Subject: Roller stand for metal saws

Hello,

We sell metal-cutting saws and need an unpowered roller conveyor stand to go with them. It carries bar, tube and sections into or out of the saw while one person pushes by hand. We expect to sell 2,000 a year.

The stock is up to 300 mm wide. The stand should support at least 2.6 m of its length. Pieces as short as 750 mm must not nose down between rollers. The full load is 900 kg, evenly spread, and under it the rollers may sag by 2 mm at most. Pushing that load should take no more than 150 N.

Saw tables in our range stand 650 to 1,100 mm above the floor. The roller tops must match any height in that range to within 0.5 mm and stay there. Workshop floors are out by up to 5 mm either way along the stand, and slope locally by up to 3 degrees. The aisle leaves 550 mm for the width, feet included.

The stand works indoors among cutting coolant, oil and steel chips. It travels partly dismantled. Two people put it together with hand spanners and lift it into place, so it may weigh 70 kg at most. Wearing parts should be ones that any bearing dealer stocks.

We will build it in our own steel fabrication shop. Our press brake folds lengths up to 3 m, and we have no longer one.

Please send us a design with your reasoning.

Regards,
Product manager, saw accessories

The designer's answer:

**What the stand has to survive**

I size for the full 900 kg. That is 8,830 N, or 883 N a roller on ten rollers. Stock is seldom straight: if a stiff bar rests on only three rollers, each takes 2.9 kN. Coolant and oil reach everything, so any joint that holds by friction is judged oily.

**1. Ten rollers at 325 mm**

A piece cannot nose down if it is at least two pitches long. Eight rollers over the same 2,925 mm would stand 418 mm apart and need 836 mm pieces, which fails. Nine would need 731 mm, with only 19 mm in hand. Ten need 650 mm. The rollers are 60 mm in diameter and 360 mm long, for stock 300 mm wide.

**2. Folded rails, one brake length long**

Each rail is a 3,000 mm channel of 2.66 mm S235, 80 mm deep, folded twice. Rolled 80 mm channel weighs about 8.6 kg/m, so a pair would be 52 kg against 17 kg, and the stand would pass 70 kg. The flanges point outward, which leaves a flat inner face for the shafts. The roller tops stand 8 mm above the rails, so stock does not scrape them.

**3. Three supports, 1,320 mm apart**

Two supports near the ends, 2,640 mm apart, would let the rails sag 5wL⁴/384EI = 13 mm at 900 kg. Moved inward, they would leave long ends that an incoming bar could tip. With a third support in the middle:
- Sag at 900 kg is wL⁴/185EI = 0.3 mm, with w = 1.47 N/mm a rail and I = 34.5 cm⁴.
- Rail bending over the middle support is wL²/8 = 320 N m, or roughly 40 N/mm² at the bolt holes. If a bar 80 mm off the middle loads three rollers of one bay, a rail takes 2.1 kN from each. Even as a simple span it then bends with 1.3 kN m, or about 160 N/mm².
- Under an even load the middle support carries 1.25 × 2.94 N/mm × 1,320 mm = 4.85 kN, or 2.4 kN a leg. A stiff bar on three rollers near it could bring almost the whole 8.83 kN, or 4.4 kN a leg. If the bar also lies 80 mm off the middle, one leg takes up to 8.83 × (178 + 80)/356 = 6.4 kN.

**4. Standing shafts that also tie the bed**

Plain bushes would need about 0.15 × 8.5/30 × 8,830 N = 375 N to push the load, so each roller runs on two sealed 6003 ball bearings. A bearing carries 441 N against a static rating of about 3.2 kN, and 1.5 kN in the three-roller case, or 2.9 × (160 + 80)/320 = 2.2 kN with the bar 80 mm off the middle. The shaft then bends with 2.1 kN × 25 mm, or about 110 N/mm².

The alternative is a shaft that turns with the tube, in bearings on the rails. Then the bed would need separate cross ties to travel as one piece. Here the C45 shaft stands still and M12 nuts clamp both webs against its shoulders, 370 mm apart. The nuts therefore never squeeze the bearings. A flat on each stud lies in a D-shaped hole, so the shaft cannot turn with its nut.

**5. Drawn cups between bearing and tube**

The tube is 60 × 2 mm and the bearing 35 mm across. A stepped cup of drawn DC01 bridges them. It is pressed into a 56.6 mm counterbore up to its flange. Its shoulder holds the outer ring inward, and a circlip on the shaft holds the inner ring outward with 0.5 mm of play. The roller ends clear the webs by 5 mm, less that play.

**6. Telescopic legs on pins**

At 650 mm the bed, head, plug and foot leave about 510 mm for a leg, so the leg is 500 mm long in a 495 mm sleeve. Nine pin holes, 49 mm apart, give heights of 678 to 1,070 mm with at least 101 mm left inside. The foot screws supply the rest.

A hinge-bolt clamp round six fingers at the sleeve's lower end would be stepless, but then only friction would hold the leg. I estimate 6 kN a clamp at 16 N m, or 4 kN when oily. A full load along one edge could put over 4 kN on one middle leg, and a crooked bar off the middle 6.4 kN. So a 10 mm pin through sleeve and leg carries the load, and holds if the clamp is slackened. It pulls out to the side of the stand, where nothing is in its way, and its tip lies under the brace. At 6.4 kN it presses on two 2 mm walls with 6,400/(2 × 2 × 10) = 160 N/mm². The clamp only takes up the play. The price is that each of six screws might need 33 turns to reach a height. The lowest hole is 97 mm above the leg's end, clear of the screw, which reaches 89 mm.

The legs stand upright at 356 mm centres. Splayed legs would stand on a wider base, but it would change with height and soon pass 550 mm. Each rail's web stands over the sleeve walls, so its load goes down without bending the head much.

**7. Screws that level without turning the foot**

An M16 × 1.5 screw moves 0.25 mm for each sixth of a turn. It shortens the leg by 36 mm or lengthens it by about 42 mm with a full nut of thread. Its ball end sits in a countersunk foot that tilts 4.5 degrees each way. A lock nut holds the setting.

About 100 N sideways at the rollers would tip the empty stand, and a bracket to the saw would steady only one end. So each foot is 130 mm across, with two holes in its rim for M8 floor bolts. A circlip alone could slip through the foot's 13.5 mm hole, so an 18 mm support washer lies on it and holds the screw down. If one support alone takes 300 N sideways at 1,100 mm, its foot is pulled with 300 × 1,100/356 = 930 N, or about 100 N/mm² on the shoulder of the circlip's groove.

**Making 2,000 a year**

- Rails and heads: laser-cut and folded, with holes clear of the bends. Both rails are alike.
- Roller tubes: sawn, faced and counterbored, then zinc plated while open so the bath drains.
- Cups, plugs and feet: blanked and drawn from DC01, with rounded corners. The cup's fits are turned in one chucking.
- Shafts: bright bar, worked only towards the ends: threads, flats, ground seats and grooves.
- Sleeves, braces and legs: sawn tube. Sleeves are slit and drilled, braces coped, legs drilled.
- Screws: cold headed, with rolled threads. The hexagon is only 1 mm wider across flats than the thread, so there is little upset.
- Finish: powder on rails, welded frames and feet; zinc on the rest. The sleeve bores are phosphated and masked from the powder.

**Bought parts**

- 20 bearings 6003-2RS/C3, 20 circlips 17 × 1 and 20 serrated flange nuts M12
- 12 bolts M8 × 20, with washers and serrated flange nuts
- 6 hinge-bolt clamps, 55–59 mm
- 6 locking pins 10 × 60 with spring balls
- 6 weld nuts and 6 thin lock nuts M16 × 1.5, and 6 circlips 12 × 1 with support washers 12 × 18 × 1.2
- 12 drop-in anchors M8 × 30 for the floor, with bolts M8 × 16 and washers; they come in the box and are not drawn

**Assembly**

1. Press two cups into each tube, pass the shaft through, press in the bearings and fit the circlips.
2. Set ten shafts in one rail, flats down. Add the other rail, square the bed and tighten the nuts.
3. Weld head, sleeves and brace in a jig, then coat.
4. Weld the nuts into the plugs and the plugs under the legs, then plate.
5. Clip the feet to the screws, each with its support washer, run on the lock nuts and screw them into the legs.
6. Fit the clamps, slide in the legs and pin them.
7. The user bolts the three supports under the bed and puts the pins in the holes nearest to the saw's height.
8. Two people stand it in place, mark the floor through the feet, and lift it aside to drill and set the anchors.
9. With the clamps slack, they set the screws until every foot bears on the floor and the rollers match the saw. Each leg then stands on its pin. Only then are the lock nuts, floor bolts and clamps tightened; a leg clamped while it hangs could later slip by the pin's 1 mm of play.

**Check against the brief**

| Target | Verdict |
|---|---|
| 2,000 a year | The processes suit it; whether the shop itself can draw, grind, cold-head and plate must be asked |
| Stock 300 mm wide; 2.6 m supported | Met: 360 mm; 2,925 mm between outer rollers |
| 750 mm pieces | Met: 650 mm is enough |
| 900 kg | Met, even on three rollers and 80 mm off the middle: rails and pin holes 160 of S235's 235 N/mm², shafts 110 of C45's 300, bearings 2.2 of 3.2 kN |
| Sag 2 mm | Met: rail 0.33 + shaft 0.06 + tube 0.02 = 0.4 mm |
| Push 150 N | To be tested; estimate 90 N at 900 kg |
| 650 to 1,100 mm, floor ±5 mm | Met: 642 to 1,112 mm |
| Match within 0.5 mm and stay there | Not shown: the screws set 0.25 mm a sixth of a turn, and pins and lock nuts hold that, but each shaft can sit 0.25 mm high or low in its hole. Tube size and rail straightness must be added, and the hole narrowed if the sum passes 0.5 mm |
| Floor slope 3 degrees | Met: 4.5 degrees |
| Width 550 mm | Met: 486 mm over the feet |
| Mass 70 kg | Met: 63 kg |
| Coolant, oil and chips | Met: sealed bearings and coated steel; the pins carry the load even if the clamps are oily |
| Hand spanners; dealer's spares | Spares met. Spanners missed: the floor bolts need a drill, and the buyer has yet to say whether one is allowed; the nuts under the heads take a socket spanner |
| 3 m brake | Met, with nothing to spare |

**Weak spots**

- The base is narrow. Empty, at full height and not yet bolted down, the stand tips at about atan(178/870) = 12 degrees, and about 100 N sideways at the rollers is enough. It must not be loaded before its feet are bolted to the floor. Even then, a push hard enough to lift a leg raises it 1 mm before its circlip holds.
- Pins may be pulled only with the stand unloaded, unbolted from the floor and on its back. A 5 mm hole in the leg warns that 95 mm is left in the sleeve, but with the pin out nothing stops the leg coming out. This rule and the one on bolting down need a warning plate on the bed, which isn't in the model yet.
- Changing a roller means taking off one rail.

design.py (build123d, millimetres) builds the pieces and their assembly, and ends with product, the parts list, where each made piece names the folder of its shop programs. Its other words: bodies: what moves as one, the first standing still; joins: how the copies of a body hold; joints: a tree, each at 0 in the pose drawn; stops: copies that meet at the end of a range; order: each copy with the way it comes from, and how far; show: about six seconds of the product at work; carries: the load of its use; yearly: how many are made in a year; spec: the ratings, loads, sizes and flows of such a product.

FILE: design.py
"""Gravity roller conveyor stand: ten rollers between two rails, on three telescopic H-frames."""
import math

from build123d import *


# Bed
LENGTH, WIDTH = 3000, 450
HEIGHT = 972  # floor to the roller tops, as set, with the pins in the legs' seventh holes; the working range is 650 to 1100
SHEET = 2.66  # 12 gauge, for rails, heads and feet; also the inside radius of the folds
RAIL_H, TOP_FLANGE, LOW_FLANGE = 80, 28, 40
SHAFT_DROP = 22  # roller axis below the top of the rail
ROLLERS, PITCH = 10, 325
SHAFT_HOLE, BOLT_HOLE = 12.5, 9  # for M12 and M8; the shaft's hole is a D
HOOK_HOLE, HOOK_X = 5, 1425  # the rail hangs by these in the paint line
CORNER = 2

# Roller: tube and cups are plated apart, and the cups pressed in up to their flanges
ROLLER_D, ROLLER_L, ROLLER_WALL = 60, 360, 2  # the length is over the cups' flanges
TUBE_SEAT, TUBE_SEAT_L, TUBE_LEAD = 56.6, 12, 0.4  # H8 counterbore for the cup
BEARING_BORE, BEARING_D, BEARING_W, BEARING_EDGE = 17, 35, 10, 0.3  # 6003-2RS/C3, sealed against coolant
INNER_RING_D, SEAL_BORE = 22.8, 23
CUP_SHEET, CUP_RADIUS = 2.28, 1.5  # restruck corners, so that 1.3 of wall stays behind the turned ones
CUP_FLANGE_D, CUP_FLANGE = 59.6, 2  # lies on the tube's faced end, just under the rolling face
CUP_RECESS, CUP_DEPTH, CUP_HOLE = 12, 25, 26  # step and bearing shoulder below the rim
CUP_DRAWN, CUP_POCKET, CUP_FACING = 57.1, 34.4, 0.2  # land and pocket as drawn, and what is faced off the floor
CUP_LAND = TUBE_SEAT + 0.06  # press fit
CUP_SEAT = BEARING_D - 0.015  # N7 once plated: the turning outer ring of the 6003 is tight
SHAFT_D, SHAFT_L = 17.2, 404  # bar drawn with grinding stock
SHAFT_SEAT = BEARING_BORE - 0.03  # g6 once plated: the standing inner ring of the 6003 slides
SHAFT_THREAD, SHAFT_PITCH, SHAFT_TIP, SHAFT_LEAD = 12, 1.75, 1.2, 0.3
SHAFT_FLAT, FLAT_PLAY = 4.5, 0.25  # below the axis; it lies in the rail's D, so the shaft can't turn with its nut
SHAFT_GROOVE, GROOVE_W = 16.2, 1.1  # DIN 471
END_PLAY = 0.5  # from each bearing to its circlip; tube, cups and grooves scatter by 0.4 in all

# H-frame
SPAN, LEG_Y = 1320, 178
HEAD_W, HEAD_H = 94, 20
BOLT_X, BOLT_Y = 31, 208
SLEEVE_D, SLEEVE_WALL, SLEEVE_L = 57, 2, 495  # EN 10305-2: no seam bead, bore 53 +-0.25
SLIT_W, SLIT_L = 6, 50  # front and rear
SAW_W, SAW_D, SAW_X = 2, 63, 38  # four fine slits between these, and the size and track of their saw
BRACE_W, BRACE_H, BRACE_WALL, BRACE_R = 20, 40, 1.5, 3
BRACE_UP = 125  # its middle above the end of the sleeve; clear of the leg pins' tips
VENT = 4  # lets the welding gas out of the brace

BAND_W, BAND_T, BAND_UP = 25, 1.2, 1
LOOP_D, LOOP_X, LOOP_Y = 16, 20, 35
SPACER_D, SPACER_L, CLAMP_BOLT_L = 11, 3, 65
PIP_D, PIP_H, PIP_TURN = 5.5, 1.6, 14  # the band's pip goes up a slit and turns into a notch, where it keeps the slack band

# Leg and foot
LEG_D, LEG_WALL, LEG_L = 52, 2, 500  # EN 10305-2, +-0.25: 0.5 to 1.5 of play in the sleeve
LIMIT_HOLE, LIMIT_L = 5, 95  # comes into sight when only this length is left in the sleeve
LEG_Z = 82  # floor to the plug's brim under the leg, as set
PIN_D, PIN_L, PIN_HEAD_D, PIN_HEAD, PIN_TIP = 10, 68, 18, 8, 1  # 60 from the head to the spring balls
PIN_HOLE, PIN_UP = 10.5, 90  # through the sleeve, above its end
PIN_HOLES, PIN_STEP, PIN_FIRST = 9, 49, 97  # along the leg; the first is just clear of the screw
PLUG_D, PLUG_T, PLUG_POCKET, PLUG_HOLE = 51, 3.42, 33, 19
SCREW_D, SCREW_PITCH, SCREW_L, SCREW_TIP = 16, 1.5, 100, 1
HEX_AF, HEX_H = 17, 20
BALL_R, FOOT_SEAT, FOOT_HOLE = 10, 15.5, 13.5  # the hexagon's ball end stands in a 90 degree countersink
SPIGOT_D, SPIGOT_L, SPIGOT_GROOVE = 12, 8, 11.5  # DIN 471
SUPPORT_D, SUPPORT_BORE, SUPPORT_T = 18, 12.1, 1.2  # DIN 988; on the circlip, too wide for the foot's hole
FOOT_D, FOOT_H, FOOT_RIM, FOOT_TOP, FOOT_RADIUS = 130, 18, 24, 24, 6
FLOOR_BOLT_X = 53  # two holes in the rim for M8 floor bolts
FOOT_TILT, FOOT_PLAY = 4.5, 1  # degrees each way, and the play that keeps the tilted foot off its support washer

# Standard fasteners
M8, M8_PITCH, M8_AF, M8_HEAD, BOLT_L = 8, 1.25, 13, 5.3, 20  # ISO 4017
WASHER_D, WASHER_BORE, WASHER_T = 16, 8.4, 1.6  # ISO 7089 M8
M8_NUT, M8_FLANGE, M8_EDGE = 8, 17.9, 1.2  # DIN 6923, 22 N m
M12_AF, M12_NUT, M12_FLANGE, M12_EDGE = 18, 12, 26, 1.8  # DIN 6923; 35 N m puts 160 N/mm2 on the shaft's shoulder
M16_AF, LOCK_NUT_H, WELD_NUT_H, PILOT_D, PILOT_H = 24, 8, 11.2, 18.8, 1.8  # ISO 4035, DIN 929
CLIP_T, CLIP_GAP, CLIP_LUG_W, CLIP_HOLE = 1, 3.3, 3.4, 1.7  # DIN 471
CLIP_17, CLIP_12 = (2.3, 3.8), (1.8, 3.3)  # width of the back, height of the lugs

# Places
WEB_Y = WIDTH / 2 - LOW_FLANGE
AXIS_Z = HEIGHT - ROLLER_D / 2
RAIL_Z = AXIS_Z + SHAFT_DROP - RAIL_H
SLEEVE_Z = RAIL_Z - SHEET - SLEEVE_L
BAND_Z = BAND_UP + BAND_W / 2
NOTCH_X = SLEEVE_D / 2 * math.sin(math.radians(PIP_TURN))
SAW_Z = SLIT_L - math.sqrt((SAW_D / 2) ** 2 - (SAW_X - SLEEVE_D / 2 * math.cos(math.radians(30))) ** 2)  # where the saw stops
TUBE_L = ROLLER_L - 2 * CUP_FLANGE
BEARING_Y = ROLLER_L / 2 - CUP_DEPTH
SEAT_Y = BEARING_Y - 3  # the ground seat runs out clear of the bearing
GROOVE_Y = BEARING_Y + BEARING_W + END_PLAY
THREAD_Z = FOOT_H + HEX_H
BALL_Z, SPIGOT_GROOVE_Z = BALL_R * math.sqrt(2) - FOOT_SEAT / 2, -SHEET - FOOT_PLAY - SUPPORT_T  # from the top of the foot
BRACE_L = 2 * (LEG_Y - math.sqrt(SLEEVE_D**2 - BRACE_W**2) / 2)
ROLLER_XS = [PITCH * (i - (ROLLERS - 1) / 2) for i in range(ROLLERS)]
FRAME_XS = [-SPAN, 0, SPAN]
BOLT_XS = [x + dx for x in FRAME_XS for dx in (-BOLT_X, BOLT_X)]
LEGS = [(x, y) for x in FRAME_XS for y in (-LEG_Y, LEG_Y)]
UP = (Align.CENTER, Align.CENTER, Align.MIN)
DOWN = (Align.CENTER, Align.CENTER, Align.MAX)


def corners_at(sketch, *places):
    return [sketch.vertices().sort_by_distance(place)[0] for place in places]


def make_rail():
    """Channel along x; the back of the web lies on y = 0, the lower flange on z = 0."""
    with BuildPart() as rail:
        with BuildSketch(Plane.YZ) as section:
            Polygon((0, 0), (LOW_FLANGE, 0), (LOW_FLANGE, SHEET), (SHEET, SHEET), (SHEET, RAIL_H - SHEET),
                    (TOP_FLANGE, RAIL_H - SHEET), (TOP_FLANGE, RAIL_H), (0, RAIL_H), align=None)
            fillet(section.vertices().group_by(Axis.X)[1], SHEET)
            fillet(section.vertices().group_by(Axis.X)[0], 2 * SHEET)
        extrude(amount=LENGTH / 2, both=True)
        fillet(rail.edges().filter_by(Axis.Z).filter_by_position(Axis.Y, TOP_FLANGE - 1, WIDTH), CORNER)
        with BuildSketch(*[Plane.XZ.shift_origin((x, 0, RAIL_H - SHAFT_DROP)) for x in ROLLER_XS]):
            Circle(SHAFT_HOLE / 2)
            split(bisect_by=Plane.ZX.offset(-SHAFT_FLAT - FLAT_PLAY))
        extrude(amount=-SHEET, mode=Mode.SUBTRACT)
        for d, xs in ((BOLT_HOLE, BOLT_XS), (HOOK_HOLE, (-HOOK_X, HOOK_X))):
            with Locations(*[(x, BOLT_Y - WEB_Y, SHEET) for x in xs]):
                Hole(d / 2, depth=SHEET)
    return rail.part


def make_tube(d, wall, length):
    with BuildPart() as tube:
        with BuildSketch():
            Circle(d / 2)
            Circle(d / 2 - wall, mode=Mode.SUBTRACT)
        extrude(amount=length)
    return tube.part


def make_roller_tube():
    """Along z, about its middle."""
    with BuildPart() as tube:
        add(make_tube(ROLLER_D, ROLLER_WALL, TUBE_L / 2))
        with Locations((0, 0, TUBE_L / 2)):
            Hole(TUBE_SEAT / 2, depth=TUBE_SEAT_L)
        chamfer(tube.edges().group_by(Axis.Z)[-1].sort_by(SortBy.RADIUS)[0], TUBE_LEAD)
        mirror(about=Plane.XY)
    return tube.part


def make_drawn_cup(rim_d):
    """The stepped cup as it is drawn; the face of its flange lies on z = 0."""
    t, land, pocket = CUP_SHEET, CUP_DRAWN / 2, CUP_POCKET / 2
    step, floor = -CUP_RECESS, CUP_FACING - CUP_DEPTH
    with BuildPart() as cup:
        with BuildSketch(Plane.XZ) as wall:
            Polygon((0, floor - t), (pocket + t, floor - t), (pocket + t, step - t), (land, step - t), (land, -t), (rim_d, -t),
                    (rim_d, 0), (land - t, 0), (land - t, step), (pocket, step), (pocket, floor), (0, floor), align=None)
            fillet(corners_at(wall, (pocket, floor), (pocket + t, step - t), (land - t, step), (land, -t)), CUP_RADIUS)
            fillet(corners_at(wall, (pocket + t, floor - t), (pocket, step), (land, step - t), (land - t, 0)), CUP_RADIUS + t)
            split(bisect_by=Plane.YZ.offset(rim_d / 2), keep=Keep.BOTTOM)
        revolve(axis=Axis.Z)
    return cup.part


def make_bearing_cup():
    with BuildPart() as cup:
        add(make_drawn_cup(CUP_FLANGE_D))
        with BuildSketch(Plane.XY.offset(-CUP_FLANGE)):
            Circle(ROLLER_D / 2)
            Circle(CUP_LAND / 2, mode=Mode.SUBTRACT)
        extrude(amount=-CUP_RECESS, mode=Mode.SUBTRACT)
        Hole(CUP_SEAT / 2, depth=CUP_DEPTH)
        Hole(CUP_HOLE / 2)  # the shoulder bears on the outer ring only
    return cup.part


def make_shaft():
    """Along z, about its middle. The nuts clamp the webs on its shoulders, so it ties the bed; a rail comes off to change a roller."""
    with BuildPart() as shaft:
        Cylinder(SHAFT_D / 2, SEAT_Y, align=UP)
        Cylinder(SHAFT_SEAT / 2, WEB_Y, align=UP)
        chamfer(shaft.edges().sort_by(Axis.Z)[-1], SHAFT_LEAD)
        Cylinder(SHAFT_THREAD / 2, SHAFT_L / 2, align=UP)
        chamfer(shaft.edges().sort_by(Axis.Z)[-1], SHAFT_TIP)
        with BuildSketch(Plane.XY.offset(GROOVE_Y)):
            Circle(SHAFT_D / 2)
            Circle(SHAFT_GROOVE / 2, mode=Mode.SUBTRACT)
        extrude(amount=GROOVE_W, mode=Mode.SUBTRACT)
        with Locations((0, -SHAFT_FLAT, WEB_Y)):
            Box(SHAFT_D, SHAFT_D, SHAFT_L, align=(Align.CENTER, Align.MAX, Align.MIN), mode=Mode.SUBTRACT)
        mirror(about=Plane.XY)
    return shaft.part


def make_head():
    """Channel along y, open downward; its top lies on z = 0."""
    x = HEAD_W / 2
    with BuildPart() as head:
        with BuildSketch(Plane.XZ) as section:
            Polygon((x, 0), (-x, 0), (-x, -HEAD_H), (SHEET - x, -HEAD_H), (SHEET - x, -SHEET),
                    (x - SHEET, -SHEET), (x - SHEET, -HEAD_H), (x, -HEAD_H), align=None)
            fillet(section.vertices().group_by(Axis.Y)[1], SHEET)
            fillet(section.vertices().group_by(Axis.Y)[-1], 2 * SHEET)
        extrude(amount=WIDTH / 2, both=True)
        fillet(head.edges().filter_by(Axis.X).group_by(Axis.Z)[0], CORNER)
        with GridLocations(2 * BOLT_X, 2 * BOLT_Y, 2, 2):
            Hole(BOLT_HOLE / 2)
    return head.part


def make_sleeve():
    """The slits leave six fingers, which the clamp closes on the leg; they bed in once, and spring back 0.2 to free it."""
    with BuildPart() as sleeve:
        add(make_tube(SLEEVE_D, SLEEVE_WALL, SLEEVE_L))
        with BuildSketch(Plane.XZ):
            SlotOverall(2 * SLIT_L, SLIT_W, rotation=90)
            with Locations((0, BAND_Z)):
                SlotCenterToCenter(2 * NOTCH_X, SLIT_W)
        extrude(amount=SLEEVE_D, both=True, mode=Mode.SUBTRACT)
        with BuildSketch(Plane.XZ.offset(SLEEVE_D / 4), Plane.XZ.offset(-SLEEVE_D / 4)), GridLocations(2 * SAW_X, 0, 2, 1):
            SlotCenterToCenter(2 * SAW_Z, SAW_D, rotation=90)
        extrude(amount=SAW_W / 2, both=True, mode=Mode.SUBTRACT)
        with Locations(Plane.XZ.shift_origin((0, 0, PIN_UP))):
            Hole(PIN_HOLE / 2)
    return sleeve.part


def make_brace():
    """Rectangular tube along x, coped to the sleeves."""
    with BuildPart() as brace:
        with BuildSketch(Plane.YZ):
            RectangleRounded(BRACE_W, BRACE_H, BRACE_R)
            offset(amount=-BRACE_WALL, mode=Mode.SUBTRACT)
        extrude(amount=BRACE_L / 2, both=True)
        with GridLocations(2 * LEG_Y, 0, 2, 1):
            Cylinder(SLEEVE_D / 2, 2 * BRACE_H, mode=Mode.SUBTRACT)
        with Locations(Plane.YX.offset(BRACE_H / 2)):
            Hole(VENT / 2, depth=2 * BRACE_WALL)
    return brace.part


def make_leg():
    with BuildPart() as leg:
        add(make_tube(LEG_D, LEG_WALL, LEG_L))
        with Locations(Plane.XZ.shift_origin((0, 0, LEG_L - LIMIT_L))):
            Hole(LIMIT_HOLE / 2)
        with Locations(*[Plane.XZ.shift_origin((0, 0, PIN_FIRST + PIN_STEP * i)) for i in range(PIN_HOLES)]):
            Hole(PIN_HOLE / 2)
    return leg.part


def make_plug_shell(rim_d):
    """A hat whose brim, on z = 0, lies under the end of the leg; the weld nut stands in its crown and is pressed against it."""
    t, pocket, crown = PLUG_T, PLUG_POCKET / 2, WELD_NUT_H
    with BuildPart() as shell:
        with BuildSketch(Plane.XZ) as wall:
            Polygon((0, crown), (pocket, crown), (pocket, 0), (rim_d / 2, 0), (rim_d / 2, t), (pocket + t, t),
                    (pocket + t, crown + t), (0, crown + t), align=None)
            fillet(corners_at(wall, (pocket, crown), (pocket + t, t)), t)
            fillet(corners_at(wall, (pocket + t, crown + t), (pocket, 0)), 2 * t)
        revolve(axis=Axis.Z)
    return shell.part


def make_leg_plug():
    with BuildPart() as plug:
        add(make_plug_shell(PLUG_D))
        Hole(PLUG_HOLE / 2)  # takes the pilot of the DIN 929 weld nut
    return plug.part


def make_hexagon(af, height, bore=0):
    with BuildPart() as hexagon:
        Cylinder(af / math.sqrt(3), height, align=UP)
        chamfer(hexagon.edges().filter_by(GeomType.CIRCLE), af / 12)
        with BuildSketch():
            RegularPolygon(af / 2, 6, major_radius=False)
        extrude(amount=height, mode=Mode.INTERSECT)
        if bore:
            Cylinder(bore / 2, height, align=UP, mode=Mode.SUBTRACT)
    return hexagon.part


def make_levelling_screw():
    """z = 0 is level with the top of the foot."""
    with BuildPart() as screw:
        with Locations((0, 0, -HEX_H)):
            add(make_hexagon(HEX_AF, 2 * HEX_H))
        with BuildSketch(Plane.XZ), Locations((0, BALL_Z + HEX_H)):
            SlotCenterToCenter(2 * HEX_H, 2 * BALL_R, rotation=90)
            split(bisect_by=Plane.YZ)
        revolve(axis=Axis.Z, mode=Mode.INTERSECT)
        with Locations((0, 0, BALL_Z)):
            Cylinder(SCREW_D / 2, HEX_H + SCREW_L - BALL_Z, align=UP)
        chamfer(screw.edges().sort_by(Axis.Z)[-1], SCREW_TIP)
        Cylinder(SPIGOT_D / 2, SPIGOT_L, align=DOWN)
        chamfer(screw.edges().sort_by(Axis.Z)[0], SCREW_TIP / 2)
        with BuildSketch(Plane.XY.offset(SPIGOT_GROOVE_Z)):
            Circle(SCREW_D / 2)
            Circle(SPIGOT_GROOVE / 2, mode=Mode.SUBTRACT)
        extrude(amount=-GROOVE_W, mode=Mode.SUBTRACT)
    return screw.part


def make_foot_shell(rim_d):
    """A shallow cone with a flat top and a flat rim, which lies on z = 0."""
    top, base = FOOT_TOP / 2, FOOT_D / 2 - FOOT_RIM
    inset = SHEET * math.tan(math.atan2(FOOT_H - SHEET, base - top) / 2)
    upper = [(top, FOOT_H), (base, SHEET)]
    lower = [(top - inset, FOOT_H - SHEET), (base - inset, 0)]
    with BuildPart() as shell:
        with BuildSketch(Plane.XZ) as wall:
            Polygon((0, FOOT_H - SHEET), *lower, (rim_d / 2, 0), (rim_d / 2, SHEET), *upper[::-1], (0, FOOT_H), align=None)
            fillet(corners_at(wall, lower[0], upper[1]), FOOT_RADIUS)
            fillet(corners_at(wall, upper[0], lower[1]), FOOT_RADIUS + SHEET)
        revolve(axis=Axis.Z)
    return shell.part


def make_foot():
    with BuildPart() as foot:
        add(make_foot_shell(FOOT_D))
        with Locations((0, 0, FOOT_H)):
            CounterSinkHole(FOOT_HOLE / 2, FOOT_SEAT / 2, counter_sink_angle=90)
        with GridLocations(2 * FLOOR_BOLT_X, 0, 2, 1):
            Hole(BOLT_HOLE / 2)
    return foot.part


# Bought parts
def make_bearing_ring(d, bore):
    with BuildPart() as ring:
        add(make_tube(d, (d - bore) / 2, BEARING_W))
        chamfer(ring.edges().filter_by(GeomType.CIRCLE), BEARING_EDGE)
    return ring.part


def make_circlip(groove, back, lug):
    inner, across = groove / 2, (CLIP_GAP + CLIP_LUG_W) / 2
    with BuildPart() as clip:
        with BuildSketch():
            with Locations((0, 0.2 * back)):
                Circle(inner + 0.8 * back)
            Rectangle(CLIP_GAP + 2 * CLIP_LUG_W, groove, align=(Align.CENTER, Align.MAX))
            Circle(inner + lug, mode=Mode.INTERSECT)
            Circle(inner, mode=Mode.SUBTRACT)
            Rectangle(CLIP_GAP, groove, align=(Align.CENTER, Align.MAX), mode=Mode.SUBTRACT)
            with Locations((0, -math.sqrt((inner + lug - CLIP_HOLE) ** 2 - across**2))), GridLocations(2 * across, 0, 2, 1):
                Circle(CLIP_HOLE / 2, mode=Mode.SUBTRACT)
        extrude(amount=CLIP_T)
    return clip.part


def make_flange_nut(d, af, height, flange, edge):
    """The teeth under the flange are left off."""
    with BuildPart() as nut:
        add(make_hexagon(af, height))
        with BuildSketch(Plane.XZ):
            Polygon((0, 0), (flange / 2, 0), (flange / 2, edge), (af / 2, 2 * edge), (0, 2 * edge), align=None)
        revolve(axis=Axis.Z)
        Hole(d / 2)
    return nut.part


def make_weld_nut():
    with BuildPart() as nut:
        add(make_hexagon(M16_AF, WELD_NUT_H))
        with Locations((0, 0, WELD_NUT_H)):
            Cylinder(PILOT_D / 2, PILOT_H, align=UP)
        Hole(SCREW_D / 2)
    return nut.part


def make_bolt(length):
    with BuildPart() as bolt:
        Cylinder(M8 / 2, length, align=DOWN)
        chamfer(bolt.edges().sort_by(Axis.Z)[0], M8_PITCH / 2)
        add(make_hexagon(M8_AF, M8_HEAD))
    return bolt.part


def make_leg_pin():
    """The spring balls near the tip are left off."""
    with BuildPart() as pin:
        Cylinder(PIN_D / 2, PIN_L, align=DOWN)
        chamfer(pin.edges().sort_by(Axis.Z)[0], PIN_TIP)
        Cylinder(PIN_HEAD_D / 2, PIN_HEAD, align=UP)
    return pin.part


def make_clamp_band():
    """Open band about z, each end looped round a trunnion; the bolt lies along x, its spacer at +x."""
    r, loop = SLEEVE_D / 2 + BAND_T, Vector(LOOP_X, LOOP_Y)
    tangent = Vector(1, 0).rotate(Axis.Z, math.degrees(math.atan2(LOOP_Y, LOOP_X) - math.acos((r - LOOP_D / 2) / loop.length)))
    with BuildPart() as band:
        with BuildSketch():
            Circle(r)
            Polygon((0, 0), loop, (-LOOP_X, LOOP_Y), align=None, mode=Mode.SUBTRACT)
            Polygon((0, 0), tangent * r, loop + tangent * LOOP_D / 2, loop, align=None)
            with Locations(loop):
                Circle(LOOP_D / 2)
            mirror(about=Plane.YZ)
            Circle(SLEEVE_D / 2, mode=Mode.SUBTRACT)
        extrude(amount=BAND_W / 2, both=True)
        with BuildSketch(Plane.XZ.rotated((0, 0, PIP_TURN)).offset(SLEEVE_D / 2 - PIP_H)):
            Circle(PIP_D / 2)
        extrude(amount=PIP_H + BAND_T / 2)
        with BuildSketch(Plane.YZ.offset(LOOP_X)), Locations((LOOP_Y, 0)):
            Circle(SPACER_D / 2)
        extrude(amount=LOOP_D / 2 + SPACER_L)
        with BuildSketch(Plane.YZ), Locations((LOOP_Y, 0)):
            Circle(M8 / 2)
        extrude(amount=SLEEVE_D, both=True, mode=Mode.SUBTRACT)
    return band.part


if __name__ == "__main__":
    rail, roller_tube, cup, shaft = make_rail(), make_roller_tube(), make_bearing_cup(), make_shaft()
    head, sleeve, brace = make_head(), make_sleeve(), make_brace()
    leg, plug, screw, foot = make_leg(), make_leg_plug(), make_levelling_screw(), make_foot()
    inner_ring = make_bearing_ring(INNER_RING_D, BEARING_BORE)
    outer_ring = make_bearing_ring(BEARING_D, SEAL_BORE)
    shaft_clip, foot_clip = make_circlip(SHAFT_GROOVE, *CLIP_17), make_circlip(SPIGOT_GROOVE, *CLIP_12)
    shaft_nut = make_flange_nut(SHAFT_THREAD, M12_AF, M12_NUT, M12_FLANGE, M12_EDGE)
    weld_nut, lock_nut = make_weld_nut(), make_hexagon(M16_AF, LOCK_NUT_H, SCREW_D)
    bolt, nut = make_bolt(BOLT_L), make_flange_nut(M8, M8_AF, M8_NUT, M8_FLANGE, M8_EDGE)
    washer = make_tube(WASHER_D, (WASHER_D - WASHER_BORE) / 2, WASHER_T)
    band, clamp_bolt = make_clamp_band(), make_bolt(CLAMP_BOLT_L)
    leg_pin, foot_washer = make_leg_pin(), make_tube(SUPPORT_D, (SUPPORT_D - SUPPORT_BORE) / 2, SUPPORT_T)

    # Each roller's front and rear end, with z pointing outward
    ends = [Location((x, 0, AXIS_Z), (turn, 0, 0)) for x in ROLLER_XS for turn in (90, -90)]
    bolts = [Pos(x, y, RAIL_Z) for x in BOLT_XS for y in (-BOLT_Y, BOLT_Y)]
    legs = [Pos(x, y) for x, y in LEGS]
    # The clamps' bolts lie under the brace, their heads toward +x, on the right-hand frame toward -x
    clamps = [Location((x, y, SLEEVE_Z + BAND_Z), (180 * (y > 0), 180 * (x > 0), 0)) for x, y in LEGS]

    assembly = Compound(children=[
        Location((0, -WEB_Y, RAIL_Z), (0, 0, 180)) * rail,  # Rail-1
        Location((0, WEB_Y, RAIL_Z)) * rail,  # Rail-2
        *[end * roller_tube for end in ends[::2]],  # Roller tube
        *[end * shaft for end in ends[::2]],  # Shaft
        *[end * Pos(Z=ROLLER_L / 2) * cup for end in ends],  # Bearing cup
        *[end * Pos(Z=BEARING_Y) * outer_ring for end in ends],  # Bearing outer ring
        *[end * Pos(Z=BEARING_Y) * inner_ring for end in ends],  # Bearing inner ring
        *[end * Pos(Z=GROOVE_Y) * shaft_clip for end in ends],  # Shaft circlip
        *[end * Pos(Z=WEB_Y + SHEET) * shaft_nut for end in ends],  # Shaft nut
        *[Pos(x, 0, RAIL_Z) * head for x in FRAME_XS],  # Head
        *[at * Pos(Z=SLEEVE_Z) * sleeve for at in legs],  # Sleeve
        *[Location((x, 0, SLEEVE_Z + BRACE_UP), (0, 0, 90)) * brace for x in FRAME_XS],  # Brace
        *[at * Pos(Z=SHEET + WASHER_T) * bolt for at in bolts],  # Frame bolt
        *[at * Pos(Z=SHEET) * washer for at in bolts],  # Frame washer
        *[at * Location((0, 0, -SHEET), (180, 0, 0)) * nut for at in bolts],  # Frame nut
        *[at * band for at in clamps],  # Clamp band
        *[at * Location((LOOP_X + LOOP_D / 2 + SPACER_L, LOOP_Y, 0), (0, 90, 0)) * clamp_bolt for at in clamps],  # Clamp bolt
        *[Location((x, 0, SLEEVE_Z + PIN_UP), (turn, 0, 0)) * Pos(Z=LEG_Y + SLEEVE_D / 2) * leg_pin
          for x in FRAME_XS for turn in (90, -90)],  # Leg pin
        *[at * Pos(Z=LEG_Z + PLUG_T) * leg for at in legs],  # Leg
        *[at * Pos(Z=LEG_Z) * plug for at in legs],  # Leg plug
        *[at * Pos(Z=LEG_Z) * weld_nut for at in legs],  # Weld nut
        *[at * Pos(Z=LEG_Z - LOCK_NUT_H) * lock_nut for at in legs],  # Lock nut
        *[at * Pos(Z=FOOT_H) * screw for at in legs],  # Levelling screw
        *[at * foot for at in legs],  # Foot
        *[at * Pos(Z=FOOT_H + SPIGOT_GROOVE_Z) * foot_washer for at in legs],  # Foot washer
        *[at * Pos(Z=FOOT_H + SPIGOT_GROOVE_Z - CLIP_T) * foot_clip for at in legs],  # Foot circlip
    ])


def thread(male, d, pitch, start, end):
    return {"male": male, "d": d, "pitch": pitch, "from": start, "to": end}


def made(folder, material, finish, **more):
    return {"folder": folder, "material": material, "finish": finish, **more}


def copies(piece, numbers):
    return [f"{piece}-{n}" for n in numbers]


def put(what, way=None, travel=40):
    # Nuts and screws are turned on along these straight ways
    return {"put": what.split(", "), **({"from": way, "travel": travel} if way else {})}


STEEL, DRAWING_STEEL, SHAFT_STEEL, HEADING_STEEL = "mild steel S235", "steel DC01", "steel C45", "cold-heading steel C10C"
GREY, ZINC, YELLOW_ZINC = "#2e3034 paint", "zinc steel", "#a08c4a zinc"  # the rollers are yellow passivated
CLAMP = {"bought": "hinge-bolt clamp DIN 3017-3, 55-59 x 25, M8, with locating pip", "material": "steel", "finish": ZINC}
CLIP = {"material": "spring steel", "finish": "blackened spring steel", "flexible": True}
FRONT, REAR, ABOVE, BELOW = [0, -1, 0], [0, 1, 0], [0, 0, 1], [0, 0, -1]
NUT = {"material": "steel, class 8", "finish": ZINC}
# The pins give heights of 678 to 1070; the screws add 36 downward and, with a full nut of thread, 42 upward
LEG_TOP = LEG_Z + PLUG_T + LEG_L
LEG_IN = SLEEVE_Z + SLEEVE_L - LEG_TOP  # until the leg meets the head
LEG_OUT = LEG_TOP - SLEEVE_Z  # until it leaves the sleeve
PIN_OUT = PIN_L + 5  # until the pin is well clear of the sleeve
TURN_IN = 360 * (LEG_Z - LOCK_NUT_H - THREAD_Z) / SCREW_PITCH  # the lock nut run down to the hexagon; its countersink takes the run-out
TURN_OUT = 360 * (THREAD_Z + SCREW_L - LEG_Z + LOCK_NUT_H) / SCREW_PITCH  # until the screw is well clear of the weld nut

bodies, joins, joints, stops, order = {"bed": []}, [], [], [], [put("Rail-2")]

for n, x in enumerate(ROLLER_XS, 1):
    tube, pair = f"Roller tube-{n}", (2 * n - 1, 2 * n)
    bodies[f"roller {n}"] = [tube, *copies("Bearing cup", pair), *copies("Bearing outer ring", pair)]
    joints.append({"name": f"roller {n}", "type": "hinge", "on": "bed", "moves": f"roller {n}", "at": [x, 0, AXIS_Z], "axis": REAR})
    steps = [put(tube), *[put(f"Bearing cup-{k}", way) for k, way in zip(pair, (FRONT, REAR))], put(f"Shaft-{n}", FRONT, SHAFT_L)]
    for k, way in zip(pair, (FRONT, REAR)):
        joins += [[f"Bearing cup-{k}", tube, "press"],
                  [f"Bearing outer ring-{k}", f"Bearing cup-{k}", "press"],
                  [f"Shaft circlip-{k}", f"Shaft-{n}", "snap"]]
        steps += [put(f"Bearing outer ring-{k}, Bearing inner ring-{k}", way, 60), put(f"Shaft circlip-{k}", way)]
    order += [{"group": f"roller {n}", "steps": steps}, put(f"@roller {n}", FRONT)]
order += [put("Rail-1", FRONT),
          put(", ".join(copies("Shaft nut", range(1, 2 * ROLLERS, 2))), FRONT),
          put(", ".join(copies("Shaft nut", range(2, 2 * ROLLERS + 1, 2))), REAR)]

for f in range(1, len(FRAME_XS) + 1):
    pair, four = (2 * f - 1, 2 * f), range(4 * f - 3, 4 * f + 1)
    steps = [put(f"Head-{f}"), put(", ".join(copies("Sleeve", pair)), BELOW), put(f"Brace-{f}", BELOW, 2 * BRACE_UP)]
    for n in pair:
        x, y = LEGS[n - 1]
        at, outward = [x, y, 0], FRONT if y < 0 else REAR
        bodies[f"leg {n}"] = [f"Leg-{n}", f"Leg plug-{n}", f"Weld nut-{n}"]
        bodies[f"pin {n}"] = [f"Leg pin-{n}"]
        bodies[f"screw {n}"] = [f"Levelling screw-{n}", f"Foot circlip-{n}", f"Foot washer-{n}"]
        bodies[f"lock {n}"] = [f"Lock nut-{n}"]
        bodies[f"foot {n}"] = [f"Foot-{n}"]
        joins += [[f"Sleeve-{n}", f"Head-{f}", "weld"], [f"Brace-{f}", f"Sleeve-{n}", "weld"],  # MIG fillets of 3
                  [f"Leg plug-{n}", f"Leg-{n}", "weld"],  # MIG, round the rim
                  [f"Weld nut-{n}", f"Leg plug-{n}", "weld"],  # projection weld
                  [f"Foot circlip-{n}", f"Levelling screw-{n}", "snap"],
                  [f"Clamp band-{n}", f"Sleeve-{n}", "clamp"]]
        # The pin is pulled and the clamp's bolt slackened first; the fingers that it closes by 0.5 are drawn straight
        joints += [{"name": f"leg {n}", "type": "slide", "on": "bed", "moves": f"leg {n}", "at": at, "axis": ABOVE,
                    "range": [-LEG_OUT, LEG_IN], "after": {f"pin {n}": PIN_OUT},
                    "holds_by": [f"Leg pin-{n}", f"Leg-{n}"], "comes_out": True},
                   {"name": f"pin {n}", "type": "slide", "on": "bed", "moves": f"pin {n}", "at": [x, y, SLEEVE_Z + PIN_UP],
                    "axis": outward, "range": [0, PIN_OUT], "holds_by": [f"Leg pin-{n}", f"Sleeve-{n}"], "comes_out": True},
                   {"name": f"level {n}", "type": "screw", "on": f"leg {n}", "moves": f"screw {n}", "at": at, "axis": ABOVE,
                    "pitch": SCREW_PITCH, "range": [-TURN_OUT, TURN_IN], "after": {f"lock {n}": -TURN_IN},
                    "holds_by": [f"Lock nut-{n}", f"Weld nut-{n}"], "comes_out": True},
                   {"name": f"lock {n}", "type": "screw", "on": f"screw {n}", "moves": f"lock {n}", "at": at, "axis": ABOVE,
                    "pitch": SCREW_PITCH, "range": [-TURN_IN, 0]},
                   {"name": f"foot {n}", "type": "ball", "on": f"screw {n}", "moves": f"foot {n}", "at": [x, y, FOOT_H + BALL_Z],
                    "axis": ABOVE, "range": [-FOOT_TILT, FOOT_TILT]}]
        stops += [{"joint": f"leg {n}", "at": LEG_IN, "between": [f"Leg-{n}", f"Head-{f}"]},
                  {"joint": f"pin {n}", "at": 0, "between": [f"Leg pin-{n}", f"Sleeve-{n}"]},
                  {"joint": f"level {n}", "at": TURN_IN, "between": [f"Lock nut-{n}", f"Weld nut-{n}"]},
                  {"joint": f"lock {n}", "at": 0, "between": [f"Lock nut-{n}", f"Weld nut-{n}"]},
                  {"joint": f"lock {n}", "at": -TURN_IN, "between": [f"Lock nut-{n}", f"Levelling screw-{n}"]}]
        steps += [{**put(f"Clamp band-{n}, Clamp bolt-{n}", BELOW),
                   "turn": {"at": at, "axis": ABOVE, "angle": PIP_TURN if (x > 0) != (y > 0) else -PIP_TURN}},
                  {"group": f"leg {n}", "steps": [
                      put(f"Leg plug-{n}"), put(f"Weld nut-{n}", BELOW), put(f"Leg-{n}", ABOVE),
                      {"group": f"foot {n}", "steps": [put(f"Levelling screw-{n}"), put(f"Foot-{n}", BELOW),
                                                       put(f"Foot washer-{n}", BELOW), put(f"Foot circlip-{n}", BELOW),
                                                       put(f"Lock nut-{n}", ABOVE, SCREW_L)]},
                      put(f"@foot {n}", BELOW)]},
                  put(f"@leg {n}", BELOW, LEG_L), put(f"Leg pin-{n}", outward, PIN_OUT)]
    order += [{"group": f"support {f}", "steps": steps}, put(f"@support {f}", BELOW),
              put(", ".join(copies("Frame washer", four)), ABOVE, 20),
              put(", ".join(copies("Frame bolt", four)), ABOVE, 25), put(", ".join(copies("Frame nut", four)), BELOW, 20)]

product = {
    "name": "Gravity roller conveyor stand",
    "yearly": 2000,
    "pieces": {
        "Rail": made("rail", STEEL, GREY),
        "Roller tube": made("roller_tube", STEEL, YELLOW_ZINC),
        "Bearing cup": made("bearing_cup", DRAWING_STEEL, YELLOW_ZINC),
        "Shaft": made("shaft", SHAFT_STEEL, ZINC, threads=[
            thread(True, SHAFT_THREAD, SHAFT_PITCH, [0, 0, s * SHAFT_L / 2], [0, 0, s * WEB_Y]) for s in (1, -1)]),
        "Head": made("head", STEEL, GREY),
        "Sleeve": made("sleeve", STEEL, GREY),
        "Brace": made("brace", STEEL, GREY),
        "Leg": made("leg", STEEL, ZINC),
        "Leg plug": made("leg_plug", DRAWING_STEEL, ZINC),
        "Levelling screw": made("levelling_screw", HEADING_STEEL, ZINC, threads=[
            thread(True, SCREW_D, SCREW_PITCH, [0, 0, HEX_H + SCREW_L], [0, 0, HEX_H + SCREW_PITCH])]),
        "Foot": made("foot", DRAWING_STEEL, "black paint"),
        "Bearing outer ring": {"bought": "BEARING 6003"},
        "Bearing inner ring": {"bought": "BEARING 6003"},
        "Shaft circlip": {"bought": "shaft circlip DIN 471 17 x 1, groove 16.2 x 1.1", **CLIP, "grams": 0.8},
        "Foot circlip": {"bought": "shaft circlip DIN 471 12 x 1, groove 11.5 x 1.1", **CLIP, "grams": 0.5},
        "Foot washer": {"bought": "support washer DIN 988, 12 x 18 x 1.2", "material": "spring steel",
                        "finish": "blackened spring steel", "grams": 1.3},
        "Leg pin": {"bought": "locking pin 10 x 60 with spring balls", "material": "steel", "finish": ZINC, "grams": 55},
        "Shaft nut": {"bought": "serrated flange nut M12, class 8, zinc plated, DIN 6923", **NUT, "grams": 22,
                      "threads": [thread(False, SHAFT_THREAD, SHAFT_PITCH, [0, 0, 0], [0, 0, M12_NUT])]},
        "Frame bolt": {"bought": "ISO4017 M8x20"},
        "Frame washer": {"bought": "ISO7089 M8"},
        "Frame nut": {"bought": "serrated flange nut M8, class 8, zinc plated, DIN 6923", **NUT, "grams": 8,
                      "threads": [thread(False, M8, M8_PITCH, [0, 0, 0], [0, 0, M8_NUT])]},
        "Lock nut": {"bought": "ISO4035 M16x1.5"},  # with this fine pitch it is sold as ISO 8675
        # The weld nut is bought bare and plated with the leg
        "Weld nut": {"bought": "hexagon weld nut DIN 929 M16x1.5", "material": STEEL, "finish": ZINC, "grams": 29,
                     "threads": [thread(False, SCREW_D, SCREW_PITCH, [0, 0, 0], [0, 0, WELD_NUT_H + PILOT_H])]},
        "Clamp band": {**CLAMP, "grams": 110,
                       "threads": [thread(False, M8, M8_PITCH, [-LOOP_X - LOOP_D / 2, LOOP_Y, 0], [LOOP_D / 2 - LOOP_X, LOOP_Y, 0])]},
        "Clamp bolt": {**CLAMP, "grams": 30, "threads": [thread(True, M8, M8_PITCH, [0, 0, -CLAMP_BOLT_L / 2], [0, 0, -CLAMP_BOLT_L])]},
    },
    "bodies": bodies,
    "joins": joins,
    "joints": joints,
    "stops": stops,
    "order": order,
    "show": [{"move": {f"roller {n}": 720 for n in range(1, ROLLERS + 1)}, "seconds": 3, "steady": True},
             *[{"move": {f"{joint} {n}": stroke for n in range(1, len(LEGS) + 1)}, "seconds": 1.5}
               for joint, stroke in (("pin", PIN_OUT), ("leg", LEG_IN), ("leg", 0), ("pin", 0))]],
    "carries": [{"on": copies("Roller tube", range(1, ROLLERS + 1)), "newtons": 8830}],  # 900 kg, evenly spread
    "spec": {"size": [LENGTH, 2 * LEG_Y + FOOT_D, HEIGHT],  # its width is over the feet
             "grams": 63000,
             "mates": [["Shaft-1", "shaft seat 6003"], ["Bearing cup-1", "housing seat 6003"]]},
}
